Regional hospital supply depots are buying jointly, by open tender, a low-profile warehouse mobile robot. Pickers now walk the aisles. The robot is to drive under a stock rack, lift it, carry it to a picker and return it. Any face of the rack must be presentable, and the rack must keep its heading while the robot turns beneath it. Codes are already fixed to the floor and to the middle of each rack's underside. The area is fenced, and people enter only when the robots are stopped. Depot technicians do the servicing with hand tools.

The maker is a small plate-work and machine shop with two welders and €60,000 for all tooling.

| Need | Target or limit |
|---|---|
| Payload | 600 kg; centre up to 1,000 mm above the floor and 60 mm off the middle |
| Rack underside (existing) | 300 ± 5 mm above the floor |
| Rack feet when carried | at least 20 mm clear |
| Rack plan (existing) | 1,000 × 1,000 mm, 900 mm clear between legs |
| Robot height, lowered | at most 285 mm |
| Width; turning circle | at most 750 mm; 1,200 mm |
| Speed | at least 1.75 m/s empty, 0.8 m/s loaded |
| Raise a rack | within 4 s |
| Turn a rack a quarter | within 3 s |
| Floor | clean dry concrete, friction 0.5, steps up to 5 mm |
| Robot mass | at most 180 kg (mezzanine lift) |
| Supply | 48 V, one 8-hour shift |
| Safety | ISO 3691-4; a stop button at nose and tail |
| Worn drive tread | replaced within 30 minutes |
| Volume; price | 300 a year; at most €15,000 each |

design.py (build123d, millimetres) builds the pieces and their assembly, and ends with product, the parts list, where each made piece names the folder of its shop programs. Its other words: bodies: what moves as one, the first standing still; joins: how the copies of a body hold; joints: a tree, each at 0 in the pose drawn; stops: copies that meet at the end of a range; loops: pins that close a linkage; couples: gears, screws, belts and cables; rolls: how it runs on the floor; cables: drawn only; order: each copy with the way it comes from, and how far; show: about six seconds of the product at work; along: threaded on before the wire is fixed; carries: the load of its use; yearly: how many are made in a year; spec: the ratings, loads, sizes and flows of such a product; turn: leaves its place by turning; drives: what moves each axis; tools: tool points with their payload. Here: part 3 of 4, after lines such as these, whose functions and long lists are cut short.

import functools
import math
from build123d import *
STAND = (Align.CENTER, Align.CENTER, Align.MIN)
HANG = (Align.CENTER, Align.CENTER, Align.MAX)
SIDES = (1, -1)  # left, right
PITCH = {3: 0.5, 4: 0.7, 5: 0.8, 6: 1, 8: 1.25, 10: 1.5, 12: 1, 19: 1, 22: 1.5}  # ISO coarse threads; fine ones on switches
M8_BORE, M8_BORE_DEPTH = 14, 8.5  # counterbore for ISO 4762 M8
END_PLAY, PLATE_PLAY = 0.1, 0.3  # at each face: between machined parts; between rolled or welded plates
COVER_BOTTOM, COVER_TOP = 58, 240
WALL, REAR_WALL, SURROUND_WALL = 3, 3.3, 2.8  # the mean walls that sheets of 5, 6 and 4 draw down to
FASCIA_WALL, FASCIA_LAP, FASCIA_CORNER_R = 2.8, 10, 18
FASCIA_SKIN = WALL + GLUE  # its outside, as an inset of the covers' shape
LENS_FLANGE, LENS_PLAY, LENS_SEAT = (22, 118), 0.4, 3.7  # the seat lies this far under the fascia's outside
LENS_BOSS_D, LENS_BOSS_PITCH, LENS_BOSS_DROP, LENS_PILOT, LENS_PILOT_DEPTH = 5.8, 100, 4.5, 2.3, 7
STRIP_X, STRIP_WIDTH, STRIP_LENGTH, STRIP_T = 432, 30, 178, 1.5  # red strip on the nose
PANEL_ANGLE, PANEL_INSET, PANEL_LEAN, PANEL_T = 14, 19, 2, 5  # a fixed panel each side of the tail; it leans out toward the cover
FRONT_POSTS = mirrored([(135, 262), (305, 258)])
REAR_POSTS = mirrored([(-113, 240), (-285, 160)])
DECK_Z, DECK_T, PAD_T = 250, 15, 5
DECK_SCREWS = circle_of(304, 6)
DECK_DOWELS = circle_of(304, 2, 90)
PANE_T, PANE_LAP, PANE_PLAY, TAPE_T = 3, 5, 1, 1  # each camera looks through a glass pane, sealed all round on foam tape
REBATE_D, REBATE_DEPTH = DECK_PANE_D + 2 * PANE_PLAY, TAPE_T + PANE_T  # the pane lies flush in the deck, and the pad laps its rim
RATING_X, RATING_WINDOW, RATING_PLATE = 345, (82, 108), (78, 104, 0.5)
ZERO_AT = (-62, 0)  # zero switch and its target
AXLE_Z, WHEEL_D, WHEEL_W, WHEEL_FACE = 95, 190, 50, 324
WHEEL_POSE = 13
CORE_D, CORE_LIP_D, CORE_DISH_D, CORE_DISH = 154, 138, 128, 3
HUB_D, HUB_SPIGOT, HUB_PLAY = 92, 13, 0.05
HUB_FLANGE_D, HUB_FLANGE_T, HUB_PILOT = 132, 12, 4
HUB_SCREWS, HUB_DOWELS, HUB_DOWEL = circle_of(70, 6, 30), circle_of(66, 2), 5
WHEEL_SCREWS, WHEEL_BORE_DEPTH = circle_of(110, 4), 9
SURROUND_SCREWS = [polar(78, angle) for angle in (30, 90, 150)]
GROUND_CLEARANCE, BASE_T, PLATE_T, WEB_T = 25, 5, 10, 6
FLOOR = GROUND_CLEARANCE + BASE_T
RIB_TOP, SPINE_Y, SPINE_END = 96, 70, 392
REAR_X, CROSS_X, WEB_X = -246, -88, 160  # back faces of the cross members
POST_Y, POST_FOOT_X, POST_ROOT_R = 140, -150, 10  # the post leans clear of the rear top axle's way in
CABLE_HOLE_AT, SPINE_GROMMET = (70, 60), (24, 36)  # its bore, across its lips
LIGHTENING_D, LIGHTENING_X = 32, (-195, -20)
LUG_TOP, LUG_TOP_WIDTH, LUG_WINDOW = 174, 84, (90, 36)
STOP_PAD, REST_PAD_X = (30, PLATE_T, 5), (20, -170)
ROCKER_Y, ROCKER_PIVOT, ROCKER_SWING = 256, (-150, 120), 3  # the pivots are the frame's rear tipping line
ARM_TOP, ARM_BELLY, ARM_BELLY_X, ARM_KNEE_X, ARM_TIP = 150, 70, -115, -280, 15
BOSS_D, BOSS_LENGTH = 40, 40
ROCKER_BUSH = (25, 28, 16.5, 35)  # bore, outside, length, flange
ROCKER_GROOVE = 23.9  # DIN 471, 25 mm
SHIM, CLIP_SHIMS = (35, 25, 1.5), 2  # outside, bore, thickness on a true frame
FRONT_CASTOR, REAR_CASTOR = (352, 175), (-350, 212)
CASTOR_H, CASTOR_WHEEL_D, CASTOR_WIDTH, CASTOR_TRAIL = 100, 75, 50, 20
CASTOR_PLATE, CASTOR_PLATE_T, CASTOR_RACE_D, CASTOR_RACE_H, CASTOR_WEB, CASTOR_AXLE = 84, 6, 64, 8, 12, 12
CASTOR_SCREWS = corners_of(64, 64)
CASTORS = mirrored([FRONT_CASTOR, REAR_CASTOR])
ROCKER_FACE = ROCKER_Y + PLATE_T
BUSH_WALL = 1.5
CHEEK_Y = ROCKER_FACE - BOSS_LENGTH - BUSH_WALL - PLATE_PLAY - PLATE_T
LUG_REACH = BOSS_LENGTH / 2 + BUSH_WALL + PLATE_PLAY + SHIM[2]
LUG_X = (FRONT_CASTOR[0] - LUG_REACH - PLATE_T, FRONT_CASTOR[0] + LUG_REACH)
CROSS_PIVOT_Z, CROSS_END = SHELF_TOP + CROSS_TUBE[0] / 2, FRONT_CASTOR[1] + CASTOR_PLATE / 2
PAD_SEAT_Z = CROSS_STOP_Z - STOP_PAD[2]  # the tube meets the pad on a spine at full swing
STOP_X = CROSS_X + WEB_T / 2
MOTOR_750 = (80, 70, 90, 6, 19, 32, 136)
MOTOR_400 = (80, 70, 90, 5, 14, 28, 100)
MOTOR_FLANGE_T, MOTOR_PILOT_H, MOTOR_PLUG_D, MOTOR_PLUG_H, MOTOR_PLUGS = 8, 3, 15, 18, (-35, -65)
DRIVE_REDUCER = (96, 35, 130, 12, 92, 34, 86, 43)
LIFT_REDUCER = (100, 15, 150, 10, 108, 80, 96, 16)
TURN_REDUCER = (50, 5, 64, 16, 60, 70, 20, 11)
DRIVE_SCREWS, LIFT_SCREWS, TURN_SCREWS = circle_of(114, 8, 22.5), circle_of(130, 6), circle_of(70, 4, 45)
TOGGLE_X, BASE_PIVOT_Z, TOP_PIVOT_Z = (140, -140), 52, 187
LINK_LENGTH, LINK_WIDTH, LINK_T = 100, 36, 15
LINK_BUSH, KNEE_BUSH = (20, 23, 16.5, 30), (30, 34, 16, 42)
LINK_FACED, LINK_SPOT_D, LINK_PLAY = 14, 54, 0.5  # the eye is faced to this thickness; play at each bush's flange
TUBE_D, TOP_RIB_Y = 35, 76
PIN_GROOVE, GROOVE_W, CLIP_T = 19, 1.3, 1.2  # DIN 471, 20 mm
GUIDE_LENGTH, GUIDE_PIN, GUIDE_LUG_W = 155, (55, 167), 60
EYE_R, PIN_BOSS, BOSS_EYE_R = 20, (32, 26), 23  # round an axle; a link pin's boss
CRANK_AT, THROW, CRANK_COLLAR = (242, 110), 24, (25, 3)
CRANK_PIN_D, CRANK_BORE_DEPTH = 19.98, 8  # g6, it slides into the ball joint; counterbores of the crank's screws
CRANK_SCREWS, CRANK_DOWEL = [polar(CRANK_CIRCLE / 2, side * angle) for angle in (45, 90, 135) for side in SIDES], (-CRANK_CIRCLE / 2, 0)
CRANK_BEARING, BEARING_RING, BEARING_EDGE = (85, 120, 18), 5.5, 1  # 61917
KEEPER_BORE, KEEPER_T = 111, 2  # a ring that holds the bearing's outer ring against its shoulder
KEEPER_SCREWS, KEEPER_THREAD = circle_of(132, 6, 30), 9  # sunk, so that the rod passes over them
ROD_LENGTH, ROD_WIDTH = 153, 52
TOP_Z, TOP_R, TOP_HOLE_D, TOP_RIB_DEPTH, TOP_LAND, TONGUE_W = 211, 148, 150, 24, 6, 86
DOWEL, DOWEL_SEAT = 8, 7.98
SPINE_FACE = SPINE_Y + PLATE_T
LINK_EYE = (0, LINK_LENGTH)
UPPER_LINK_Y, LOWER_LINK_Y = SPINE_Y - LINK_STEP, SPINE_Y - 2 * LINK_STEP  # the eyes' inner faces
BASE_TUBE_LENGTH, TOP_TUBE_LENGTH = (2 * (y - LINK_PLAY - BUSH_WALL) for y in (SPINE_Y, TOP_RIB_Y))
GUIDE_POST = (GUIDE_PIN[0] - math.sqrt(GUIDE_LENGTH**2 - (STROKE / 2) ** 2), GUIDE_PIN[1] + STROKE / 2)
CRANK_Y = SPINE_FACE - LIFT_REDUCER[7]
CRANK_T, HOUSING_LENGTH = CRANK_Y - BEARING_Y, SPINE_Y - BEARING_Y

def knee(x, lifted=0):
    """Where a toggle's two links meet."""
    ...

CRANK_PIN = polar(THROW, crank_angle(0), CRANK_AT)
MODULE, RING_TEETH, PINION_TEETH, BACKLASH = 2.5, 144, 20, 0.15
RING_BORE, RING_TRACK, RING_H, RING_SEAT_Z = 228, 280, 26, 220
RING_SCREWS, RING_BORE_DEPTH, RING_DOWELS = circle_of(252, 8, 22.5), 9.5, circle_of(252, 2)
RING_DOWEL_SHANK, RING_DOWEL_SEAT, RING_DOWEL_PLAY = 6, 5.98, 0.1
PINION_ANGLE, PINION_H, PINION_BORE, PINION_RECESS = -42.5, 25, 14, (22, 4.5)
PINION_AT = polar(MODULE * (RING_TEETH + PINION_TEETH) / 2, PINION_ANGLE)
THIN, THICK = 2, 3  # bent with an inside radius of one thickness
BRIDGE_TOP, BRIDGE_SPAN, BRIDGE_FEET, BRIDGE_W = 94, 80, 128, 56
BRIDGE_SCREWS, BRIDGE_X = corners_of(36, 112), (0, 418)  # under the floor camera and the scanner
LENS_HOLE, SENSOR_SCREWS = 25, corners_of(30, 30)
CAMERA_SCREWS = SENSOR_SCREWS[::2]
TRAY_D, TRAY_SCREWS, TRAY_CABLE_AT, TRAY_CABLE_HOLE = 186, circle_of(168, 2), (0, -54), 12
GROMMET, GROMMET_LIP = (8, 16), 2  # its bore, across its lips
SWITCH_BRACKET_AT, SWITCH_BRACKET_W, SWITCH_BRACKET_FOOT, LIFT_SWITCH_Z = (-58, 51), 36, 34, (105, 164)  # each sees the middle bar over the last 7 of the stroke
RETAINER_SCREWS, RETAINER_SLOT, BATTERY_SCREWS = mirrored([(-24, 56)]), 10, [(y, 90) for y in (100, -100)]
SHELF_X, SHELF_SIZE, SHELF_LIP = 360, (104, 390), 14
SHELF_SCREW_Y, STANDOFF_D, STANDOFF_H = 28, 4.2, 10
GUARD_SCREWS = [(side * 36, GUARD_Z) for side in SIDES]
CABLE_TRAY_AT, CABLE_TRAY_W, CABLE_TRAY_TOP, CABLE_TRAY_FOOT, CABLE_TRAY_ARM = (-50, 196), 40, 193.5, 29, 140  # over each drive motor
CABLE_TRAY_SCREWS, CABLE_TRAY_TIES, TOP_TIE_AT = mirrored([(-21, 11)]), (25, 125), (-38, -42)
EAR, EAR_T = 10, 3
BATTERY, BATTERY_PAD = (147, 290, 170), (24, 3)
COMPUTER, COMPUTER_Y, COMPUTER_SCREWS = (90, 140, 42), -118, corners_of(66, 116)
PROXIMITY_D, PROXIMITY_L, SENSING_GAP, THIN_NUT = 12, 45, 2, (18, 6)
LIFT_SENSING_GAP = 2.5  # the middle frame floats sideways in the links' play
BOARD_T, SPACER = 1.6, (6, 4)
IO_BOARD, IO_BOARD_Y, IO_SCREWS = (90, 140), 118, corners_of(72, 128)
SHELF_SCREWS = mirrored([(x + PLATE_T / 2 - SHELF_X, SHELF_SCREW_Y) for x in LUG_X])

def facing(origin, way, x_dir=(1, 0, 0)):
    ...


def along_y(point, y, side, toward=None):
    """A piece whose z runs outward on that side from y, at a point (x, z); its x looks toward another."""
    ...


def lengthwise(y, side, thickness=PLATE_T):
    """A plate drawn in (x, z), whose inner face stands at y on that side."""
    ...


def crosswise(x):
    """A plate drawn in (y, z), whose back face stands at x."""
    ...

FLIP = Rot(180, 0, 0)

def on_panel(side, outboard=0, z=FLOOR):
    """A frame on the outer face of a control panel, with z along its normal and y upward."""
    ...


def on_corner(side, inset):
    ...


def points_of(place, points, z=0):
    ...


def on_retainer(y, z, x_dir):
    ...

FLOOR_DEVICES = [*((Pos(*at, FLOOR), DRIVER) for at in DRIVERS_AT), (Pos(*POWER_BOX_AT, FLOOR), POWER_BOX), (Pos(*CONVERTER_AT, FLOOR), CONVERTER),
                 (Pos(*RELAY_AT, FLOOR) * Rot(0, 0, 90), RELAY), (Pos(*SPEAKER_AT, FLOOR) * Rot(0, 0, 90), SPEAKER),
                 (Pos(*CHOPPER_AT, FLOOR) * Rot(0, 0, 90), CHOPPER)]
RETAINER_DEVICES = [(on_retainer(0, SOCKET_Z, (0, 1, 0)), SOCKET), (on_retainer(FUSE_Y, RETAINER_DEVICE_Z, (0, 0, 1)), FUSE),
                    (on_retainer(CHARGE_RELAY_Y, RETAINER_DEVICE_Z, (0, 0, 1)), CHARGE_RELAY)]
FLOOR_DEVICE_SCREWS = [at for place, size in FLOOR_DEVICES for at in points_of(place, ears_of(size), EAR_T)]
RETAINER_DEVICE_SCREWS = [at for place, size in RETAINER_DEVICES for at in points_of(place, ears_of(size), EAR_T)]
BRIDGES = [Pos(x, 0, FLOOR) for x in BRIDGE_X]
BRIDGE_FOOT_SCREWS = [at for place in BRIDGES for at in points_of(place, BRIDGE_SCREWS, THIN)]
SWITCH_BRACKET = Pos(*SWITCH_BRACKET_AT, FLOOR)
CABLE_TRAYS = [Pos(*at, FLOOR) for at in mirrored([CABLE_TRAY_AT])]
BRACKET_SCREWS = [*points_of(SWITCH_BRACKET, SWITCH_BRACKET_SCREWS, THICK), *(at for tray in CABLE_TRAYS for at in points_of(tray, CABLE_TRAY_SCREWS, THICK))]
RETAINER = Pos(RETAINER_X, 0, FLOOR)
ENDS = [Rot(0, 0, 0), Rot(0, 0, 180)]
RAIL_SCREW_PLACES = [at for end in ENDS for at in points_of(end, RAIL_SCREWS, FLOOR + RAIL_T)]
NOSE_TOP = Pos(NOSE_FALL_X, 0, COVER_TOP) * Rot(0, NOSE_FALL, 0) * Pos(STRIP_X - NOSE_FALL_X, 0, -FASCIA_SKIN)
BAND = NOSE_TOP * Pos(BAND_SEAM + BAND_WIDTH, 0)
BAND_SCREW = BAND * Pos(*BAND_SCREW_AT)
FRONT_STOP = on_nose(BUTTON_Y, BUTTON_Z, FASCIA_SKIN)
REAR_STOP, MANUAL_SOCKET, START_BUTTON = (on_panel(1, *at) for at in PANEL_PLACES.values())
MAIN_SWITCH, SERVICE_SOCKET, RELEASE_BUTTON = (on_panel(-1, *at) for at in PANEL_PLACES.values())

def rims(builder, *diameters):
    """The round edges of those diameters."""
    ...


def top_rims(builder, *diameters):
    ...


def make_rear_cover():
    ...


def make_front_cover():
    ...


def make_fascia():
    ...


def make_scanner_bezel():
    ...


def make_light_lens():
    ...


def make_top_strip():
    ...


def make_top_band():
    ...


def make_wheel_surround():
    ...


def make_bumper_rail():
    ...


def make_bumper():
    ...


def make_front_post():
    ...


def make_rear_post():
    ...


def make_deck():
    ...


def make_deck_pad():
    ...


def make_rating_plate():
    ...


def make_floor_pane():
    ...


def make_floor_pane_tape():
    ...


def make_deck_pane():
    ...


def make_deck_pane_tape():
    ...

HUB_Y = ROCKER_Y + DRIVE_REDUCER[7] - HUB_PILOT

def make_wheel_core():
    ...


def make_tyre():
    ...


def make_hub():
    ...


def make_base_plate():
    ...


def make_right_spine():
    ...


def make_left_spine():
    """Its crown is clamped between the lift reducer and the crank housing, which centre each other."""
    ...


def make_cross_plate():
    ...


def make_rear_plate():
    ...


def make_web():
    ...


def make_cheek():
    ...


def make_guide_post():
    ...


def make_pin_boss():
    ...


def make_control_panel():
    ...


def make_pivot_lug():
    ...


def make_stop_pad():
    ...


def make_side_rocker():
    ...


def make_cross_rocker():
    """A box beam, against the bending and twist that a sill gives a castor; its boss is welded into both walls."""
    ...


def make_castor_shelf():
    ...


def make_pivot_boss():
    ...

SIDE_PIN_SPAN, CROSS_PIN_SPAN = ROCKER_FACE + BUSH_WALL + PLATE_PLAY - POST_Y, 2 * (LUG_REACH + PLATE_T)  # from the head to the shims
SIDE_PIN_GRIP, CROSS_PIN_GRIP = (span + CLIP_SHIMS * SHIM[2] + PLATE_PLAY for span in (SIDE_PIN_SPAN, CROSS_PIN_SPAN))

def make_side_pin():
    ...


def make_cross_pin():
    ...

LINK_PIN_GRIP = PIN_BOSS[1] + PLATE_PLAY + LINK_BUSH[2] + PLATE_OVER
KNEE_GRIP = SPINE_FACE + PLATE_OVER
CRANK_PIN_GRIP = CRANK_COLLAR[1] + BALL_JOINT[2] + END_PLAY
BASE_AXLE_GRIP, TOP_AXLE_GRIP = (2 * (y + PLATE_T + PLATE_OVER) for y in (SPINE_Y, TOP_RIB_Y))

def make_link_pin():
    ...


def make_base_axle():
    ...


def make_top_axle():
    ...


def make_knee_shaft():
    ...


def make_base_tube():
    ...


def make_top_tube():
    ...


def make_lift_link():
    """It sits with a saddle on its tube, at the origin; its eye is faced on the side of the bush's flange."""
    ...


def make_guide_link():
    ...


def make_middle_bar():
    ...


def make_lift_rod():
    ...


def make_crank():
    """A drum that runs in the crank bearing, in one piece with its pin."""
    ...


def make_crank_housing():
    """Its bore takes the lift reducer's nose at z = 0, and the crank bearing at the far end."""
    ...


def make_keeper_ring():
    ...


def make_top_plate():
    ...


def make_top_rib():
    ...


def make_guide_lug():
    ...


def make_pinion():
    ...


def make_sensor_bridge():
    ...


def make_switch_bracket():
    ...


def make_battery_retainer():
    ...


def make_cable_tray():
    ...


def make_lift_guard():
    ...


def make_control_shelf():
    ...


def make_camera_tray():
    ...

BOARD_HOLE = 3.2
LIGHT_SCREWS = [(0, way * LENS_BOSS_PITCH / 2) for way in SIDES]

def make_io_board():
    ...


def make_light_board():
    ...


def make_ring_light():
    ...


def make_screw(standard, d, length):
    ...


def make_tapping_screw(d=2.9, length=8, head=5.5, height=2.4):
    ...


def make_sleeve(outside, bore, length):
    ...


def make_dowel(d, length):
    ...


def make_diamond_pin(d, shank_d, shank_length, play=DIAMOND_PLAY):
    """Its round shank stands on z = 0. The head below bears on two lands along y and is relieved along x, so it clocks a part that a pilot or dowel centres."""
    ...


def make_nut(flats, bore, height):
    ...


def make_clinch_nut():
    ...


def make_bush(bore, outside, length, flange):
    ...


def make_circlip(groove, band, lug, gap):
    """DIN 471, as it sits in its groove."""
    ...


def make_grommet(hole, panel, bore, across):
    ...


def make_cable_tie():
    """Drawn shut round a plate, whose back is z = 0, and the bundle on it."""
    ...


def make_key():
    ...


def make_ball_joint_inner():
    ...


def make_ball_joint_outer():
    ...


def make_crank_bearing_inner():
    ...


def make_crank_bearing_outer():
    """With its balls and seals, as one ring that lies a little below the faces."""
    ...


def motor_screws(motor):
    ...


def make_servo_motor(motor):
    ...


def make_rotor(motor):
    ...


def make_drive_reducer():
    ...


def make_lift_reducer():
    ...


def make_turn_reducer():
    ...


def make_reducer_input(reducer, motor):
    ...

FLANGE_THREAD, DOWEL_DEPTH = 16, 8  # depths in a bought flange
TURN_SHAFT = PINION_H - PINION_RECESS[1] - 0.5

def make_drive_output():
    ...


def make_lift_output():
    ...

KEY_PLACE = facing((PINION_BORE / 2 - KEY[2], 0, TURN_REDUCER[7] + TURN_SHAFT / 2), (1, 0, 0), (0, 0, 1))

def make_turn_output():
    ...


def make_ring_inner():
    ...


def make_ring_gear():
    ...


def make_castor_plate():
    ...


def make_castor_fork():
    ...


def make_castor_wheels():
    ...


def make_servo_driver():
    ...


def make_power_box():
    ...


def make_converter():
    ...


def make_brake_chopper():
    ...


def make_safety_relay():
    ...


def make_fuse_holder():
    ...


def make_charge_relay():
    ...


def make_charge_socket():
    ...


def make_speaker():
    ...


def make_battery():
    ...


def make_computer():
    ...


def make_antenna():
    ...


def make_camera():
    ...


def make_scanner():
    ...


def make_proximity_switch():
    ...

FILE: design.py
# Panel devices: z = 0 is the panel's outside
STOP_COLLAR, STOP_HEAD, STOP_RISE, STOP_TRAVEL, STOP_DEEP = (29.5, 11), (40, 19), 39, 5, 47
STOP_NECK, STOP_RIM, STOP_CROWN = 26, 4, 3  # the head flares from its neck to a thin rim under a low crown
PANEL_THREAD, PANEL_NUT, PANEL_BARREL = 22, (29, 6), 13
START_HEAD, START_THREAD, START_DEEP, START_CAP, START_TRAVEL, START_NUT = (22, 2), 19, 37, 14.5, 2.5, (22, 3)
SOCKET_FLANGE, SOCKET_DEEP, SOCKET_CAP = (28, 3), 34, (24, 9)
ISOLATOR, ISOLATOR_KNOB = (44, 44, 36), (12, 40, 16)
SPINDLE, SPINDLE_SQUARE = (8, 16, 24, 10), (5, 5, 10)  # shank, its length, cam drum, its length; the knob's seat
KNOB_TIGHT = 0.05  # the knob on its square
PANEL_DRAWN, PANEL_SAG = 2, 0.12  # the panel that a nut is drawn for; its rim meets the bowed wall first


def make_stop_body():
    with BuildPart() as body:
        Cylinder(STOP_COLLAR[0] / 2, STOP_COLLAR[1], align=STAND)
        fillet(top_rims(body, STOP_COLLAR[0]), 1.2)
        Cylinder(PANEL_THREAD / 2, PANEL_BARREL, align=HANG)
        with Locations((0, 0, STOP_COLLAR[1])):
            Hole(9.15, STOP_TRAVEL + 1)
    return body.part


def make_stop_head():
    rim_top = STOP_RISE - STOP_CROWN
    with BuildPart() as head:
        with BuildSketch(Plane.XZ):
            with BuildLine():
                edge = Polyline((0, STOP_RISE), (0, STOP_RISE - STOP_HEAD[1]), (STOP_NECK / 2, STOP_RISE - STOP_HEAD[1]), (STOP_NECK / 2, rim_top - 2 * STOP_RIM - STOP_CROWN),
                                (STOP_HEAD[0] / 2, rim_top - STOP_RIM), (STOP_HEAD[0] / 2, rim_top))
                TangentArc(edge @ 0, edge @ 1, tangent=(1, 0))
            make_face()
        revolve(axis=Axis.Z)
        fillet(rims(head, STOP_HEAD[0]), 1.5)
        with Locations((0, 0, STOP_COLLAR[1] - 0.8)):
            Cylinder(9, STOP_HEAD[1], align=STAND)
    return head.part


def make_stop_contacts():
    with BuildPart() as contacts:
        with Locations((0, 0, -PANEL_BARREL)):
            Box(STOP_COLLAR[0], STOP_COLLAR[0], 6, align=HANG)
            Box(20, 38, STOP_DEEP - PANEL_BARREL, align=HANG)
    return contacts.part


def make_stop_nut():
    with BuildPart() as nut:
        with BuildSketch(Plane.XY.offset(-PANEL_DRAWN)):
            Circle(PANEL_NUT[0] / 2)
            Circle(PANEL_THREAD / 2, mode=Mode.SUBTRACT)
            with PolarLocations(PANEL_NUT[0] / 2, 12):
                Circle(1.5, mode=Mode.SUBTRACT)
        extrude(amount=-PANEL_NUT[1])
    return nut.part


def make_start_nut():
    with BuildPart() as nut:
        with Locations((0, 0, -PANEL_DRAWN - START_NUT[1])):
            add(make_nut(START_NUT[0], START_THREAD, START_NUT[1]))
    return nut.part


def make_start_body():
    with BuildPart() as body:
        Cylinder(START_HEAD[0] / 2, START_HEAD[1], align=STAND)
        chamfer(top_rims(body, START_HEAD[0]), 1)
        Cylinder(START_THREAD / 2, 16, align=HANG)
        Cylinder(START_THREAD / 2 - 1.5, START_DEEP, align=HANG)
        with Locations((0, 0, START_HEAD[1])):
            Hole(START_CAP / 2 + END_PLAY, 2 * START_TRAVEL + END_PLAY)
    return body.part


def make_start_cap():
    with BuildPart() as cap:
        with Locations((0, 0, START_HEAD[1] + 0.3)):
            Cylinder(START_CAP / 2, START_TRAVEL + 0.3, align=HANG)
    return cap.part

def make_panel_socket():
    """With its dust cap on."""
    with BuildPart() as socket:
        Cylinder(SOCKET_FLANGE[0] / 2, SOCKET_FLANGE[1], align=STAND)
        Cylinder(SOCKET_CAP[0] / 2, SOCKET_CAP[1], align=STAND)
        fillet(top_rims(socket, SOCKET_CAP[0]), 2)
        Cylinder(PANEL_THREAD / 2, PANEL_BARREL, align=HANG)
        Cylinder(PANEL_THREAD / 2 - 1.5, SOCKET_DEEP, align=HANG)
    return socket.part


def make_isolator_body():
    with BuildPart() as body:
        with Locations((0, 0, -PANEL_T)):
            Cylinder(PANEL_NUT[0] / 2, 2, align=HANG)
            Cylinder(PANEL_THREAD / 2, PANEL_T + PANEL_NUT[1] + 1, align=STAND)
            with Locations((0, 0, -2)):
                Box(*ISOLATOR, align=HANG)
        with Locations((0, 0, PANEL_NUT[1] + 1)):
            Hole(SPINDLE[0] / 2 + END_PLAY, SPINDLE[1])
        with Locations((0, 0, PANEL_NUT[1] + 1 - SPINDLE[1] + END_PLAY)):
            Cylinder(SPINDLE[2] / 2 + END_PLAY, SPINDLE[3] + 2 * END_PLAY, align=HANG, mode=Mode.SUBTRACT)
    return body.part


def make_isolator_spindle():
    with BuildPart() as spindle:
        with Locations((0, 0, PANEL_NUT[1] + 1 - SPINDLE[1])):
            Cylinder(SPINDLE[0] / 2, SPINDLE[1], align=STAND)
            Cylinder(SPINDLE[2] / 2, SPINDLE[3], align=HANG)
        with Locations((0, 0, PANEL_NUT[1] + 1)):
            Box(*SPINDLE_SQUARE, align=STAND)
    return spindle.part


def make_isolator_knob():
    with BuildPart() as knob:
        with BuildSketch(Plane.XY.offset(PANEL_NUT[1] + 1)):
            SlotOverall(ISOLATOR_KNOB[1], ISOLATOR_KNOB[0], rotation=90)
        extrude(amount=ISOLATOR_KNOB[2])
        with Locations((0, 0, PANEL_NUT[1] + 1)):
            Box(SPINDLE_SQUARE[0] - KNOB_TIGHT, SPINDLE_SQUARE[1] - KNOB_TIGHT, SPINDLE_SQUARE[2], align=STAND, mode=Mode.SUBTRACT)
    return knob.part


# Where the copies stand
AXLE = (0, AXLE_Z)
DRIVES = [along_y(AXLE, ROCKER_Y, side) for side in SIDES]
WHEELS = [drive * Rot(0, 0, WHEEL_POSE) for drive in DRIVES]
HUBS = [wheel * Pos(0, 0, HUB_Y - ROCKER_Y) for wheel in WHEELS]
CORES = [wheel * Pos(0, 0, WHEEL_FACE - WHEEL_W - ROCKER_Y) for wheel in WHEELS]
SURROUNDS = [along_y(AXLE, ROCKER_FACE, side, (-side, AXLE_Z)) for side in SIDES]
BOSSES = [*(along_y(ROCKER_PIVOT, ROCKER_FACE - BOSS_LENGTH, side) for side in SIDES),
          facing((FRONT_CASTOR[0] - BOSS_LENGTH / 2, 0, CROSS_PIVOT_Z), (1, 0, 0), (0, 1, 0))]
SIDE_PINS = [boss * Pos(0, 0, BOSS_LENGTH + BUSH_WALL + PLATE_PLAY) * FLIP for boss in BOSSES[:2]]
CROSS_PIN_PLACE = BOSSES[2] * Pos(0, 0, BOSS_LENGTH / 2 + LUG_REACH + PLATE_T) * FLIP
SHIMS = [*(pin * Pos(0, 0, span + k * SHIM[2]) for pin, span in zip([*SIDE_PINS, CROSS_PIN_PLACE], (SIDE_PIN_SPAN, SIDE_PIN_SPAN, CROSS_PIN_SPAN))
           for k in range(CLIP_SHIMS)),
         *(CROSS_PIN_PLACE * Pos(0, 0, z) for z in (PLATE_T, CROSS_PIN_SPAN - PLATE_T - SHIM[2]))]
SHELVES = [Pos(x, y, CASTOR_H) * Rot(0, 0, 180 * (x * y > 0)) for x, y in CASTORS]  # the long side reaches the rocker
ARM_PADS = [Pos(STOP_X, side * (ROCKER_Y + PLATE_T / 2), z) for side in SIDES for z in (ARM_TOP, ARM_BELLY - STOP_PAD[2])]
SPINE_PADS = [Pos(x, side * (SPINE_Y + PLATE_T / 2), z) for x, z in ((FRONT_CASTOR[0], PAD_SEAT_Z), *((x, RIB_TOP) for x in REST_PAD_X)) for side in SIDES]

TOGGLES = [(x, side) for x in TOGGLE_X for side in SIDES]
TOGGLE_LINKS = [along_y((x, z), y, side, knee(x)) * Rot(0, 0, -90) for z, y in ((BASE_PIVOT_Z, LOWER_LINK_Y), (TOP_PIVOT_Z, UPPER_LINK_Y)) for x, side in TOGGLES]
BASE_TUBES, TOP_TUBES = ([along_y((x, z), -length / 2, 1) for x in TOGGLE_X] for z, length in ((BASE_PIVOT_Z, BASE_TUBE_LENGTH), (TOP_PIVOT_Z, TOP_TUBE_LENGTH)))
BASE_AXLES, TOP_AXLES = ([along_y((x, z), -y - PLATE_T, -1) for x in TOGGLE_X] for z, y in ((BASE_PIVOT_Z, SPINE_Y), (TOP_PIVOT_Z, TOP_RIB_Y)))
GUIDE_LINKS = [along_y(GUIDE_POST, POST_Y + PLATE_T + PLATE_PLAY + BUSH_WALL, side, GUIDE_PIN) for side in SIDES]
LINK_BUSHES = [*(tube * end for tubes, length in ((BASE_TUBES, BASE_TUBE_LENGTH), (TOP_TUBES, TOP_TUBE_LENGTH)) for tube in tubes for end in (Pos(0, 0, length), FLIP)),
               *(link * Pos(x, 0) * FLIP for link in GUIDE_LINKS for x in (0, GUIDE_LENGTH))]
LINK_PINS = [along_y(at, POST_Y + PLATE_T - PIN_BOSS[1], side) for at in (GUIDE_POST, GUIDE_PIN) for side in SIDES]
CLIP_PLAY = (GROOVE_W - CLIP_T) / 2
ROD = along_y(CRANK_PIN, -LINK_T / 2, 1, knee(TOGGLE_X[0]))
LIFT_DRIVE = along_y(CRANK_AT, -SPINE_FACE, -1)
HOUSING = LIFT_DRIVE * Pos(0, 0, PLATE_T)
BEARING = HOUSING * Pos(0, 0, HOUSING_LENGTH - CRANK_BEARING[2])
CRANK = along_y(CRANK_AT, -CRANK_Y, -1, CRANK_PIN)
TURN_DRIVE = Pos(*PINION_AT, TOP_Z)
PINION_SHAFT = TURN_DRIVE * Rot(0, 0, PINION_ANGLE + 180 - 180 / PINION_TEETH)  # a gap faces the ring
PINION_SEAT = PINION_SHAFT * Pos(0, 0, TURN_REDUCER[7] + PINION_H - PINION_RECESS[1])
MOTORS = [*(drive * Pos(0, 0, -DRIVE_REDUCER[5]) for drive in DRIVES), LIFT_DRIVE * Pos(0, 0, -LIFT_REDUCER[5]) * Rot(0, 0, 90)]
TURN_MOTOR = TURN_DRIVE * Pos(0, 0, -TURN_REDUCER[5])
RING, DECK = Pos(0, 0, RING_SEAT_Z), Pos(0, 0, DECK_Z)

CAMERAS = [Pos(BRIDGE_X[0], 0, BRIDGE_TOP) * Rot(0, 0, -90) * FLIP, RING]  # on the floor's codes, on the rack's
FLOOR_PANE_SEAT, DECK_PANE_SEAT = Pos(BRIDGE_X[0], 0, FLOOR), DECK * Pos(0, 0, DECK_T - REBATE_DEPTH)
RING_LIGHTS = [camera * Pos(0, 0, THIN + SPACER[1]) for camera in CAMERAS]
SCANNER_PLACE = Pos(BRIDGE_X[1], 0, BRIDGE_TOP)
LIFT_SWITCHES = [along_y((SWITCH_BRACKET_AT[0], z), SPINE_Y - LIFT_SENSING_GAP, 1) for z in LIFT_SWITCH_Z]
ZERO_SWITCH = Pos(*ZERO_AT, DECK_Z - 6 - SENSING_GAP)  # under the head of an M6 screw
SWITCH_NUTS = [*(along_y((SWITCH_BRACKET_AT[0], z), SWITCH_BRACKET_AT[1] - back, 1) for z in LIFT_SWITCH_Z for back in (0, THICK + THIN_NUT[1])),
               *(Pos(*ZERO_AT, RING_SEAT_Z + up) for up in (THIN, -THIN_NUT[1]))]
TIES = [*(tray * Pos(x, 0, CABLE_TRAY_TOP - FLOOR - THICK) for x in CABLE_TRAY_TIES for tray in CABLE_TRAYS), Pos(*TOP_TIE_AT, RING_SEAT_Z + THIN) * FLIP]
GUARD_PLACE = crosswise(LUG_X[1] + PLATE_T)
BATTERY_PLACE = Pos(REAR_X - BATTERY[0] / 2, 0, FLOOR)
SHELF = Pos(SHELF_X, 0, LUG_TOP)
COMPUTER_PLACE, IO_PLACE = SHELF * Pos(0, COMPUTER_Y, THIN), SHELF * Pos(0, IO_BOARD_Y, STANDOFF_H)
LENSES = [on_corner(side, FASCIA_SKIN + LENS_SEAT) for side in SIDES]
LIGHT_BOARDS = [lens * Pos(0, 0, -LENS_BOSS_DROP - BOARD_T) for lens in LENSES]
STOP_BUTTONS = [FRONT_STOP, REAR_STOP]
BEHIND_PANEL = Pos(0, 0, PANEL_DRAWN - PANEL_T)
PANELS = [on_panel(1, z=0) * Rot(0, 180, 0), on_panel(-1, z=0) * Pos(0, 0, -PANEL_T)]
FASCIA_TOP = COVER_TOP - FASCIA_SKIN


def on_each(places, points, z=0, turn=Location()):
    return [at * turn for place in places for at in points_of(place, points, z)]


def copies(piece, places):
    return [place * piece for place in places]


def screws(size, places):
    standard, thread = size.split(" M")
    return copies(make_screw(standard, *map(int, thread.split("x"))), places)


# Screws in metal go in with medium-strength threadlocker.
SCREW = {"Reducer screw": "ISO4762 M8x20", "Hub screw": "ISO4762 M8x25", "Wheel screw": "ISO4762 M8x16", "Surround screw": "ISO7380 M5x12",
         "Castor screw": "ISO4762 M8x16", "Motor screw": "ISO4762 M6x16", "Lift screw": "ISO4762 M10x40", "Crank screw": "ISO4762 M8x60",
         "Turn reducer screw": "ISO10642 M6x20", "Turn motor screw": "ISO4762 M5x16", "Pinion screw": "ISO7380 M6x12", "Ring screw": "ISO4762 M8x25",
         "Deck screw": "ISO4762 M8x20", "Zero target": "ISO4762 M6x12", "Tray screw": "ISO4762 M4x10", "Camera screw": "ISO4762 M3x12",
         "Scanner screw": "ISO4762 M3x8", "Bridge screw": "ISO4762 M4x6", "Bracket screw": "ISO4762 M4x8", "Device screw": "ISO4762 M4x8",
         "Guard screw": "ISO4762 M5x10", "Retainer screw": "ISO4762 M5x8", "Battery screw": "ISO4762 M6x12", "Shelf screw": "ISO4762 M5x10",
         "Computer screw": "ISO4762 M4x8", "Board screw": "ISO4762 M3x8", "Rail screw": "ISO4762 M3x8", "Post screw": "ISO10642 M5x16",
         "Cover screw": "ISO7380 M5x12", "Keeper screw": "ISO10642 M3x10", "Band screw": "ISO7380 M3x8"}
HERE = [Location()]
WASHER = (18, 6.4, 1.6)  # ISO 7093 M6
BAND_NUT = (5.5, 3, 2.4)  # ISO 4032 M3

if __name__ == "__main__":
    assembly = Compound(children=[
        Pos(0, 0, GROUND_CLEARANCE) * make_base_plate(),  # Base plate-1
        lengthwise(SPINE_Y, 1) * make_left_spine(),  # Left spine-1
        lengthwise(SPINE_Y, -1) * make_right_spine(),  # Right spine-1
        crosswise(CROSS_X) * make_cross_plate(),  # Cross plate-1
        crosswise(REAR_X) * make_rear_plate(),  # Rear plate-1
        crosswise(WEB_X) * make_web(),  # Web-1
        *copies(make_pivot_lug(), [crosswise(x) for x in LUG_X]),  # Pivot lug
        *copies(make_guide_post(), [lengthwise(POST_Y, side) for side in SIDES]),  # Guide post
        *copies(make_cheek(), [lengthwise(CHEEK_Y, side) for side in SIDES]),  # Cheek
        *copies(make_pin_boss(), LINK_PINS),  # Pin boss
        *copies(make_control_panel(), PANELS),  # Control panel
        *copies(make_stop_pad(), ARM_PADS + SPINE_PADS),  # Stop pad
        *copies(make_grommet(LIGHTENING_D, PLATE_T, *SPINE_GROMMET), [along_y(CABLE_HOLE_AT, SPINE_Y, side) for side in SIDES]),  # Spine grommet

        *copies(make_side_rocker(), [lengthwise(ROCKER_Y, side) for side in SIDES]),  # Side rocker
        crosswise(FRONT_CASTOR[0]) * Pos(0, CROSS_PIVOT_Z) * make_cross_rocker(),  # Cross rocker-1
        *copies(make_pivot_boss(), BOSSES),  # Pivot boss
        *copies(make_castor_shelf(), SHELVES),  # Castor shelf
        *copies(make_bush(*ROCKER_BUSH), [boss * end for boss in BOSSES for end in (FLIP, Pos(0, 0, BOSS_LENGTH))]),  # Rocker bush
        *copies(make_side_pin(), SIDE_PINS),  # Side pin
        CROSS_PIN_PLACE * make_cross_pin(),  # Cross pin-1
        *copies(make_sleeve(*SHIM), SHIMS),  # Shim
        *copies(make_circlip(ROCKER_GROOVE, 3, 4.4, 4.2), [*(pin * Pos(0, 0, SIDE_PIN_GRIP + CLIP_PLAY) for pin in SIDE_PINS),
                                                           CROSS_PIN_PLACE * Pos(0, 0, CROSS_PIN_GRIP + CLIP_PLAY)]),  # Rocker circlip
        *copies(make_castor_plate(), points_of(Location(), CASTORS)),  # Castor plate
        *copies(make_castor_fork(), points_of(Location(), CASTORS)),  # Castor fork
        *copies(make_castor_wheels(), [along_y((x - CASTOR_TRAIL, CASTOR_WHEEL_D / 2), y, 1) for x, y in CASTORS]),  # Castor wheels
        *screws(SCREW["Castor screw"], on_each(points_of(Location(), CASTORS), CASTOR_SCREWS, CASTOR_H - CASTOR_PLATE_T, FLIP)),  # Castor screw

        *copies(make_drive_reducer(), DRIVES),  # Drive reducer
        *copies(make_drive_output(), WHEELS),  # Drive reducer output
        *copies(make_reducer_input(DRIVE_REDUCER, MOTOR_750), DRIVES),  # Drive reducer input
        *screws(SCREW["Reducer screw"], on_each(DRIVES, DRIVE_SCREWS, PLATE_T)),  # Reducer screw
        *copies(make_servo_motor(MOTOR_750), MOTORS),  # Servo motor
        *copies(make_rotor(MOTOR_750), MOTORS),  # Servo rotor
        *screws(SCREW["Motor screw"], on_each(MOTORS, motor_screws(MOTOR_750), -MOTOR_FLANGE_T, FLIP)),  # Motor screw
        *copies(make_wheel_surround(), SURROUNDS),  # Wheel surround
        *screws(SCREW["Surround screw"], on_each(SURROUNDS, SURROUND_SCREWS, SURROUND_WALL)),  # Surround screw
        *copies(make_hub(), HUBS),  # Hub
        *copies(make_diamond_pin(HUB_DOWEL, HUB_DOWEL, 2 * HUB_DOWEL), on_each(HUBS, HUB_DOWELS, HUB_PILOT)),  # Hub dowel
        *screws(SCREW["Hub screw"], on_each(HUBS, HUB_SCREWS, HUB_FLANGE_T + HUB_SPIGOT - M8_BORE_DEPTH)),  # Hub screw
        *copies(make_wheel_core(), CORES),  # Wheel core
        *copies(make_tyre(), CORES),  # Tyre
        *screws(SCREW["Wheel screw"], on_each(CORES, WHEEL_SCREWS, WHEEL_W - CORE_DISH - WHEEL_BORE_DEPTH)),  # Wheel screw

        *copies(make_link_pin(), LINK_PINS),  # Link pin
        *copies(make_base_axle(), BASE_AXLES),  # Base axle
        *copies(make_top_axle(), TOP_AXLES),  # Top axle
        *copies(make_base_tube(), BASE_TUBES),  # Base tube
        *copies(make_top_tube(), TOP_TUBES),  # Top tube
        *copies(make_lift_link(), TOGGLE_LINKS),  # Lift link
        *copies(make_guide_link(), GUIDE_LINKS),  # Guide link
        *copies(make_bush(*LINK_BUSH), LINK_BUSHES),  # Link bush
        *copies(make_bush(*KNEE_BUSH), [*on_each(TOGGLE_LINKS, [LINK_EYE], LINK_FACED), ROD * Pos(ROD_LENGTH, 0) * FLIP]),  # Knee bush
        *copies(make_knee_shaft(), [along_y(knee(x), 0, 1) for x in TOGGLE_X]),  # Knee shaft
        *copies(make_middle_bar(), [along_y(knee(TOGGLE_X[1]), SPINE_Y, side) for side in SIDES]),  # Middle bar
        *copies(make_circlip(PIN_GROOVE, 2.6, 4, 3.6), [*(pin * Pos(0, 0, grip + CLIP_PLAY) for pins, grip in (
            (LINK_PINS, LINK_PIN_GRIP), (BASE_AXLES, BASE_AXLE_GRIP), (TOP_AXLES, TOP_AXLE_GRIP)) for pin in pins),
            *(along_y(knee(x), KNEE_GRIP + CLIP_PLAY, side) for x, side in TOGGLES), CRANK * Pos(THROW, 0, CRANK_T + CRANK_PIN_GRIP + CLIP_PLAY)]),  # Circlip
        ROD * make_lift_rod(),  # Lift rod-1
        along_y(CRANK_PIN, 0, 1) * make_ball_joint_outer(),  # Ball joint outer ring-1
        along_y(CRANK_PIN, 0, 1) * make_ball_joint_inner(),  # Ball joint inner ring-1
        HOUSING * make_crank_housing(),  # Crank housing-1
        BEARING * make_crank_bearing_outer(),  # Crank bearing outer ring-1
        BEARING * make_crank_bearing_inner(),  # Crank bearing inner ring-1
        HOUSING * Pos(0, 0, HOUSING_LENGTH) * make_keeper_ring(),  # Keeper ring-1
        *screws(SCREW["Keeper screw"], points_of(HOUSING, KEEPER_SCREWS, HOUSING_LENGTH + KEEPER_T)),  # Keeper screw
        LIFT_DRIVE * make_lift_reducer(),  # Lift reducer-1
        CRANK * Pos(0, 0, -LIFT_REDUCER[7]) * make_lift_output(),  # Lift reducer output-1
        MOTORS[2] * Pos(0, 0, LIFT_REDUCER[5]) * make_reducer_input(LIFT_REDUCER, MOTOR_750),  # Lift reducer input-1
        *screws(SCREW["Lift screw"], on_each([LIFT_DRIVE], LIFT_SCREWS, -LIFT_REDUCER[3], FLIP)),  # Lift screw
        CRANK * make_crank(),  # Crank-1
        *screws(SCREW["Crank screw"], points_of(CRANK, CRANK_SCREWS, CRANK_T - CRANK_BORE_DEPTH)),  # Crank screw
        CRANK * Pos(*CRANK_DOWEL) * make_diamond_pin(DOWEL, DOWEL, 2 * DOWEL),  # Crank dowel-1
        *copies(make_dowel(DOWEL, 2 * DOWEL_DEPTH), points_of(RING, RING_DOWELS[:1], -DOWEL_DEPTH) + points_of(DECK, DECK_DOWELS, -DOWEL_DEPTH)),  # Dowel
        RING * Pos(*RING_DOWELS[1]) * FLIP * make_diamond_pin(DOWEL, RING_DOWEL_SHANK, DOWEL_DEPTH, RING_DOWEL_PLAY),  # Ring dowel-1

        Pos(0, 0, TOP_Z) * make_top_plate(),  # Top plate-1
        *copies(make_top_rib(), [lengthwise(TOP_RIB_Y, side) for side in SIDES]),  # Top rib
        *copies(make_guide_lug(), [lengthwise(POST_Y, side) for side in SIDES]),  # Guide lug
        TURN_DRIVE * make_turn_reducer(),  # Turn reducer-1
        PINION_SHAFT * make_turn_output(),  # Turn reducer output-1
        TURN_DRIVE * make_reducer_input(TURN_REDUCER, MOTOR_400),  # Turn reducer input-1
        *screws(SCREW["Turn reducer screw"], points_of(TURN_DRIVE, TURN_SCREWS, PLATE_T)),  # Turn reducer screw
        TURN_MOTOR * make_servo_motor(MOTOR_400),  # Turn motor-1
        TURN_MOTOR * make_rotor(MOTOR_400),  # Turn rotor-1
        *screws(SCREW["Turn motor screw"], on_each([TURN_MOTOR], motor_screws(MOTOR_400), -MOTOR_FLANGE_T, FLIP)),  # Turn motor screw
        PINION_SHAFT * KEY_PLACE * make_key(),  # Key-1
        PINION_SHAFT * Pos(0, 0, TURN_REDUCER[7]) * make_pinion(),  # Pinion-1
        PINION_SEAT * make_sleeve(*WASHER),  # Pinion washer-1
        *screws(SCREW["Pinion screw"], [PINION_SEAT * Pos(0, 0, WASHER[2])]),  # Pinion screw
        RING * make_ring_inner(),  # Slewing ring-1
        DECK * make_ring_gear(),  # Ring gear-1
        *screws(SCREW["Ring screw"], points_of(RING, RING_SCREWS, RING_H - RING_BORE_DEPTH)),  # Ring screw
        DECK * make_deck(),  # Deck-1
        DECK_PANE_SEAT * make_deck_pane_tape(),  # Deck pane tape-1
        DECK_PANE_SEAT * Pos(0, 0, TAPE_T) * make_deck_pane(),  # Deck pane-1
        DECK * Pos(0, 0, DECK_T) * make_deck_pad(),  # Deck pad-1
        DECK * Pos(RATING_X, 0, DECK_T) * make_rating_plate(),  # Rating plate-1
        *screws(SCREW["Deck screw"], points_of(DECK, DECK_SCREWS, DECK_T - M8_BORE_DEPTH)),  # Deck screw
        *screws(SCREW["Zero target"], on_each([DECK], [ZERO_AT], 0, FLIP)),  # Zero target

        FLOOR_PANE_SEAT * make_floor_pane_tape(),  # Floor pane tape-1
        FLOOR_PANE_SEAT * Pos(0, 0, TAPE_T) * make_floor_pane(),  # Floor pane-1
        *copies(make_sensor_bridge(), BRIDGES),  # Sensor bridge
        *screws(SCREW["Bridge screw"], BRIDGE_FOOT_SCREWS),  # Bridge screw
        RING * make_camera_tray(),  # Camera tray-1
        *screws(SCREW["Tray screw"], points_of(RING, TRAY_SCREWS, THIN)),  # Tray screw
        RING * Pos(*TRAY_CABLE_AT) * make_grommet(TRAY_CABLE_HOLE, THIN, *GROMMET),  # Grommet-1
        *copies(make_camera(), CAMERAS),  # Code camera
        *copies(make_sleeve(SPACER[0], BOARD_HOLE, SPACER[1]), on_each(CAMERAS, CAMERA_SCREWS, THIN)),  # Spacer
        *copies(make_ring_light(), RING_LIGHTS),  # Ring light
        *screws(SCREW["Camera screw"], on_each(RING_LIGHTS, CAMERA_SCREWS, BOARD_T)),  # Camera screw
        GUARD_PLACE * make_lift_guard(),  # Lift guard-1
        *screws(SCREW["Guard screw"], points_of(GUARD_PLACE, GUARD_SCREWS, THICK)),  # Guard screw
        SCANNER_PLACE * make_scanner(),  # Scanner-1
        *screws(SCREW["Scanner screw"], on_each([SCANNER_PLACE], SENSOR_SCREWS, -THIN, FLIP)),  # Scanner screw
        SWITCH_BRACKET * make_switch_bracket(),  # Switch bracket-1
        *copies(make_cable_tray(), CABLE_TRAYS),  # Cable tray
        *screws(SCREW["Bracket screw"], BRACKET_SCREWS),  # Bracket screw
        *copies(make_cable_tie(), TIES),  # Cable tie
        *copies(make_proximity_switch(), [*LIFT_SWITCHES, ZERO_SWITCH]),  # Proximity switch
        *copies(make_nut(THIN_NUT[0], PROXIMITY_D, THIN_NUT[1]), SWITCH_NUTS),  # Switch nut

        BATTERY_PLACE * make_battery(),  # Battery-1
        RETAINER * make_battery_retainer(),  # Battery retainer-1
        *screws(SCREW["Retainer screw"], points_of(RETAINER, RETAINER_SCREWS, THICK)),  # Retainer screw
        *screws(SCREW["Battery screw"], [on_retainer(y, z, (0, 1, 0)) for y, z in BATTERY_SCREWS]),  # Battery screw
        RETAINER_DEVICES[0][0] * make_charge_socket(),  # Charging socket-1
        RETAINER_DEVICES[1][0] * make_fuse_holder(),  # Main fuse-1
        RETAINER_DEVICES[2][0] * make_charge_relay(),  # Charging relay-1
        *copies(make_clinch_nut(), [at * Pos(0, 0, -EAR_T - THICK) * FLIP for at in RETAINER_DEVICE_SCREWS]),  # Clinch nut
        *copies(make_servo_driver(), [place for place, _ in FLOOR_DEVICES[:4]]),  # Servo driver
        FLOOR_DEVICES[4][0] * make_power_box(),  # Power box-1
        FLOOR_DEVICES[5][0] * make_converter(),  # Converter-1
        FLOOR_DEVICES[6][0] * make_safety_relay(),  # Safety relay-1
        FLOOR_DEVICES[7][0] * make_speaker(),  # Speaker-1
        FLOOR_DEVICES[8][0] * make_brake_chopper(),  # Brake chopper-1
        *screws(SCREW["Device screw"], FLOOR_DEVICE_SCREWS + RETAINER_DEVICE_SCREWS),  # Device screw
        SHELF * make_control_shelf(),  # Control shelf-1

        *screws(SCREW["Shelf screw"], points_of(SHELF, SHELF_SCREWS, THIN)),  # Shelf screw
        COMPUTER_PLACE * make_computer(),  # Computer-1
        COMPUTER_PLACE * facing((0, -COMPUTER[1] / 2, COMPUTER[2] / 2), (0, -1, 0)) * make_antenna(),  # Antenna-1
        *screws(SCREW["Computer screw"], on_each([COMPUTER_PLACE], COMPUTER_SCREWS, -THIN, FLIP)),  # Computer screw
        *copies(make_sleeve(STANDOFF_D, 3, STANDOFF_H), points_of(IO_PLACE, IO_SCREWS, -STANDOFF_H)),  # Standoff
        IO_PLACE * make_io_board(),  # IO board-1
        *screws(SCREW["Board screw"], points_of(IO_PLACE, IO_SCREWS, BOARD_T)),  # Board screw

        *copies(make_bumper_rail(), ENDS),  # Bumper rail
        *copies(make_bumper(), ENDS),  # Bumper
        *screws(SCREW["Rail screw"], RAIL_SCREW_PLACES),  # Rail screw
        *copies(make_front_post(), on_each(HERE, FRONT_POSTS, FLOOR)),  # Front post
        *copies(make_rear_post(), on_each(HERE, REAR_POSTS, FLOOR)),  # Rear post
        *screws(SCREW["Post screw"], on_each(HERE, FRONT_POSTS + REAR_POSTS, GROUND_CLEARANCE, FLIP)),  # Post screw
        Location() * make_front_cover(),  # Front cover-1
        Location() * make_fascia(),  # Fascia-1
        Location() * make_scanner_bezel(),  # Scanner bezel-1
        NOSE_TOP * make_top_strip(),  # Top strip-1
        BAND * make_top_band(),  # Top band-1
        *screws(SCREW["Band screw"], [BAND_SCREW * Pos(0, 0, STRIP_T)]),  # Band screw
        BAND_SCREW * Pos(0, 0, -FASCIA_WALL) * FLIP * make_nut(*BAND_NUT),  # Band nut-1
        *copies(make_light_lens(), LENSES),  # Light lens
        *copies(make_light_board(), LIGHT_BOARDS),  # Light board
        *copies(make_tapping_screw(), on_each(LIGHT_BOARDS, LIGHT_SCREWS, 0, FLIP)),  # Light screw
        Location() * make_rear_cover(),  # Rear cover-1
        *screws(SCREW["Cover screw"], on_each(HERE, FRONT_POSTS, FASCIA_TOP) + on_each(HERE, REAR_POSTS, COVER_TOP)),  # Cover screw
        *copies(make_stop_body(), STOP_BUTTONS),  # Stop button body
        *copies(make_stop_head(), STOP_BUTTONS),  # Stop button head
        *copies(make_stop_contacts(), STOP_BUTTONS),  # Stop button contacts
        *copies(make_stop_nut(), [FRONT_STOP * Pos(0, 0, PANEL_DRAWN - FASCIA_WALL - PANEL_SAG), REAR_STOP * BEHIND_PANEL]),  # Stop button nut
        START_BUTTON * make_start_body(),  # Start button body-1
        START_BUTTON * make_start_cap(),  # Start button cap-1
        START_BUTTON * BEHIND_PANEL * make_start_nut(),  # Start button nut-1
        RELEASE_BUTTON * make_start_body(),  # Release button body-1
        RELEASE_BUTTON * make_start_cap(),  # Release button cap-1
        RELEASE_BUTTON * BEHIND_PANEL * make_start_nut(),  # Release button nut-1
        MANUAL_SOCKET * make_panel_socket(),  # Manual socket body-1
        MANUAL_SOCKET * BEHIND_PANEL * make_stop_nut(),  # Manual socket nut-1
        SERVICE_SOCKET * make_panel_socket(),  # Service socket body-1
        SERVICE_SOCKET * BEHIND_PANEL * make_stop_nut(),  # Service socket nut-1
        MAIN_SWITCH * make_isolator_body(),  # Main switch body-1
        MAIN_SWITCH * make_isolator_spindle(),  # Main switch spindle-1
        MAIN_SWITCH * make_isolator_knob(),  # Main switch knob-1
        MAIN_SWITCH * make_sleeve(PANEL_NUT[0], PANEL_THREAD, PANEL_NUT[1]),  # Main switch nut-1
    ])


# The product
def run(piece, count, k=0):
    """The names of the k-th run of so many copies."""
    return [f"{piece}-{k * count + n + 1}" for n in range(count)]


def named(*pieces, n=1):
    return [f"{piece}-{n}" for piece in pieces]


def made(name, material, finish):
    return {name: {"folder": name.lower().replace(" ", "_"), "material": material, "finish": finish}}


def unit(bought, **parts):
    """The parts of one bought unit: material, finish, grams and, if it has any, threads."""
    return {name.replace("_", " "): {"bought": bought, **dict(zip(("material", "finish", "grams", "threads"), part))} for name, part in parts.items()}


def thread(d, start, end, male=False, pitch=None):
    return {"male": male, "d": d, "pitch": pitch or PITCH[d], "from": list(start), "to": list(end)}


def tapped(d, points, start, depth):
    return [thread(d, (*at, start), (*at, start + depth)) for at in points]


def motor_threads(reducer, motor):
    return tapped(motor[3], motor_screws(motor), -reducer[5], 11)


def xyz(place):
    return [round(v, 3) for v in place.position]


def way_of(place, sign=1):
    return [round(sign * v, 5) for v in place.z_axis.direction]


def hinge(name, on, moves, at, axis, **more):
    return {"name": name, "type": "hinge", "on": on, "moves": moves, "at": list(at), "axis": list(axis), **more}


def pivot(point, y=0):
    return [point[0], y, point[1]]


def put(names, way=None, travel=None):
    return {"put": names, **({"from": list(way), "travel": travel} if way else {})}


def built_aside(name, steps, way, travel):
    return [{"group": name, "steps": steps}, put(["@" + name], way, travel)]


UP, DOWN, AHEAD, BEHIND, LEFT, RIGHT = (0, 0, 1), (0, 0, -1), (1, 0, 0), (-1, 0, 0), (0, 1, 0), (0, -1, 0)
HANDS = list(enumerate(zip(("left", "right"), SIDES)))
STEEL, FRAME_PAINT, PURPLE, BLACK = "structural steel S355", "dark grey paint", "#7d78b8 plastic", "#1e1f21 plastic"
BUSH = ("mild steel strip with sintered bronze and PTFE lining", "tin-plated steel")
CLIP = ("spring steel", "blackened spring steel")
CAST_CASE, BRIGHT = ("aluminium A380", "black paint"), ("alloy steel 42CrMo4", "bright steel")
PANEL_SOCKET = ("PA6", "black plastic", 22, [thread(PANEL_THREAD, (0, 0, -PANEL_BARREL), (0, 0, -0.5), True)])
PANEL_SOCKET_NUT = ("PA6", "grey plastic", 4, tapped(PANEL_THREAD, [(0, 0)], -PANEL_DRAWN, -PANEL_NUT[1]))

PIECES = {
    **{name: piece for names, material, finish in [
        (["Base plate", "Left spine", "Right spine", "Cross plate", "Rear plate", "Web", "Pivot lug", "Guide post", "Cheek", "Side rocker", "Cross rocker",
          "Pivot boss", "Castor shelf", "Top plate", "Top rib", "Guide lug", "Pin boss", "Control panel"], STEEL, FRAME_PAINT),
        (["Lift link", "Guide link", "Middle bar", "Lift rod", "Base tube", "Top tube"], STEEL, "blackened steel"),
        (["Side pin", "Cross pin", "Link pin", "Knee shaft", "Base axle", "Top axle"], *BRIGHT),
        (["Crank"], "alloy steel 42CrMo4", "blackened steel"),
        (["Pinion"], "case-hardening steel 16MnCr5", "bright steel"),
        (["Sensor bridge", "Switch bracket", "Battery retainer", "Control shelf", "Camera tray"], "steel DC01", "zinc steel"),
        (["Wheel core"], "aluminium 6061-T6", "#c9c8c0 anodised aluminium"),
        (["Hub"], "aluminium 6061-T6", "#a3a29a anodised aluminium"),
        (["Front post", "Rear post", "Crank housing"], "aluminium 6061-T6", "aluminium"),
        (["Bumper rail"], "aluminium 6063-T6", "#8f8d84 anodised aluminium"),
        (["Deck"], "aluminium 6061-T6", "#1e1f21 paint"),
        (["Rating plate"], "aluminium 5052-H32", "#26272a anodised aluminium"),
        (["Deck pad"], "rubber NBR", "#303133 rubber"),
        (["Stop pad"], "rubber NBR", "black rubber"),
        (["Tyre"], "TPU", "black rubber"),  # polyurethane of 92 Shore A
        (["Rear cover", "Front cover"], "ABS", PURPLE),
        (["Fascia", "Scanner bezel", "Wheel surround"], "ABS", BLACK),
        (["Light lens"], "PC", "#35e08a plastic"),
        (["Top strip"], "acrylic", "#a51f2d plastic"),
        (["Top band"], "acrylic", "#4a4546 plastic"),
        (["IO board", "Light board", "Ring light"], "FR4", "green"),
        (["Cable tray"], "steel DC01", "zinc steel"),
        (["Lift guard"], "steel DC01", "#1e1f21 paint"),
        (["Keeper ring"], "steel DC01", "zinc steel"),
        (["Deck pane tape", "Floor pane tape"], "foam", "black rubber")] for one in names for name, piece in made(one, material, finish).items()},
    **{name: {"bought": size} for name, size in {**SCREW, "Light screw": "TAPPING 2.9x8", "Dowel": "ISO2338 8x16",
                                                 "Switch nut": "ISO4035 M12x1", "Standoff": "STANDOFF M3x10", "Clinch nut": "CLINCH M4",
                                                 "Band nut": "ISO4032 M3"}.items()},
    **unit("flanged composite bush 20 x 23 x 16.5, flange 30", Link_bush=(*BUSH, 15.82)),
    **unit("flanged composite bush 25 x 28 x 16.5, flange 35", Rocker_bush=(*BUSH, 19.35)),
    **unit("flanged composite bush 30 x 34 x 16, flange 42", Knee_bush=(*BUSH, 31.29)),
    **unit("shaft circlip DIN 471 20 x 1.2, groove 19 x 1.3", Circlip=(*CLIP, 1.308)),
    **unit("shaft circlip DIN 471 25 x 1.2, groove 23.9 x 1.3", Rocker_circlip=(*CLIP, 1.838)),
    **unit("diamond locating pin, hardened, shank 5 m6 x 10, head 4.97 x 7", Hub_dowel=("tool steel O1", "bright steel", 2.3)),
    **unit("diamond locating pin, hardened, shank 8 m6 x 16, head 7.97 x 7", Crank_dowel=("tool steel O1", "bright steel", 8)),
    **unit("diamond locating pin, hardened, shank 6 m6 x 8, shouldered head 7.9 x 7", Ring_dowel=("tool steel O1", "bright steel", 3.4)),
    **unit("parallel key DIN6885 A 5 x 5 x 16, steel C45", Key=("steel C45", "bright steel", 2.93)),
    **unit("large or penny washer ISO7093 M6, 18 x 1.6, zinc steel", Pinion_washer=("mild steel S235", "zinc steel", 2.8)),
    **unit("shim ring DIN 988, 25 x 35 x 1.5, steel, its thickness picked on assembly", Shim=("steel DC01", "bright steel", 5.5)),
    **unit("toughened glass disc 110 x 3, anti-reflective, edges ground", Deck_pane=("glass", "clear", 71)),
    **unit("toughened glass pane 74 x 74 x 3, anti-reflective, edges ground", Floor_pane=("glass", "clear", 40.5)),
    **unit("round spacer M3 x 4, bore 3.2, outside 6, nylon", Spacer=("PA6", "white plastic", 0.1)),
    **unit("open rubber grommet, 12 mm hole in a 2 mm panel, bore 8", Grommet=("rubber EPDM", "black rubber", 0.8)),
    **unit("open rubber grommet, 32 mm hole in a 10 mm panel, bore 24", Spine_grommet=("rubber EPDM", "black rubber", 7.5)),
    **unit("nylon cable tie, 4.8 wide, drawn shut round a flat bundle", Cable_tie=("pa66", "natural white nylon", 1.45)),
    **unit("spherical plain bearing GE 20 UK, 20 x 35 x 16", Ball_joint_outer_ring=("bearing steel 100Cr6", "bright steel", 31),
           Ball_joint_inner_ring=("bearing steel 100Cr6", "bright steel", 35)),
    **unit("sealed deep groove ball bearing 61917-2RS, 85 x 120 x 18, 32 kN, 30 kN static", Crank_bearing_outer_ring=("bearing steel 100Cr6", "bright steel", 360),
           Crank_bearing_inner_ring=("bearing steel 100Cr6", "bright steel", 190)),
    **unit("twin-wheel swivel castor 75 mm, polyurethane, 250 kg, height 100", Castor_plate=("mild steel S235", "zinc steel", 420),
           Castor_fork=("mild steel S235", "zinc steel", 400), Castor_wheels=("TPU", "#b5412c plastic", 380)),
    **unit("servo motor 48 V 750 W, 2.39 N m, 3000 rpm, 80 flange, with 24 V brake and encoder", Servo_motor=(*CAST_CASE, 2500), Servo_rotor=(*BRIGHT, 900)),
    **unit("servo motor 48 V 400 W, 1.27 N m, 3000 rpm, flat type, 80 flange, with 24 V brake and encoder", Turn_motor=(*CAST_CASE, 1400), Turn_rotor=(*BRIGHT, 500)),
    **unit("planetary wheel reducer 15:1, flange output on taper roller bearings, 110 N m",
           Drive_reducer=("steel C45", "blackened steel", 1900, tapped(8, DRIVE_SCREWS, 0, -DRIVE_REDUCER[3]) + motor_threads(DRIVE_REDUCER, MOTOR_750)),
           Drive_reducer_output=(*BRIGHT, 1200, tapped(8, HUB_SCREWS, DRIVE_REDUCER[7], -FLANGE_THREAD)), Drive_reducer_input=(*BRIGHT, 150)),
    **unit("planetary reducer 125:1, flange output on taper roller bearings, 450 N m, 6 kN radial",
           Lift_reducer=("steel C45", "blackened steel", 3500, motor_threads(LIFT_REDUCER, MOTOR_750)),
           Lift_reducer_output=(*BRIGHT, 1700, tapped(8, CRANK_SCREWS, LIFT_REDUCER[7], -FLANGE_THREAD)), Lift_reducer_input=(*BRIGHT, 170)),
    **unit("planetary reducer 20:1, 60 frame, keyed 14 mm shaft, 44 N m",
           Turn_reducer=("steel C45", "blackened steel", 950, tapped(6, TURN_SCREWS, 0, -13) + motor_threads(TURN_REDUCER, MOTOR_400)),
           Turn_reducer_output=(*BRIGHT, 190, tapped(6, [(0, 0)], TURN_REDUCER[7] + TURN_SHAFT, -FLANGE_THREAD)), Turn_reducer_input=(*BRIGHT, 60)),
    **unit("sealed four-point slewing ring bearing 228 x 365 x 30, hardened outer gear of 144 teeth, module 2.5",
           Slewing_ring=("alloy steel 42CrMo4", "blackened steel", 3900),
           Ring_gear=("alloy steel 42CrMo4", "blackened steel", 7800, tapped(8, DECK_SCREWS, 0, -FLANGE_THREAD - 2))),
    **unit("LiFePO4 battery pack 48 V 30 Ah with BMS protection, thermistors, CAN and a fuse in each charging port",
           Battery=("steel DC01", "#2a4d8f paint", 14000, [thread(6, (-BATTERY[0] / 2 - BATTERY_PAD[1], y, z - FLOOR), (9 - BATTERY[0] / 2, y, z - FLOOR))
                                                           for y, z in BATTERY_SCREWS])),
    **unit("servo driver 48 V, 20 A rated, 60 A peak, CANopen, quick stop, safe torque off, brake output", Servo_driver=(*CAST_CASE, 350)),
    **unit("power distribution box 48 V: contactor 150 A with 24 V coil, precharge and seven fused outputs", Power_box=("PA6-GF30", "grey plastic", 450)),
    **unit("DC-DC converter 48 V to 24 V, 150 W, fused", Converter=("aluminium 6063-T6", "aluminium", 260)),
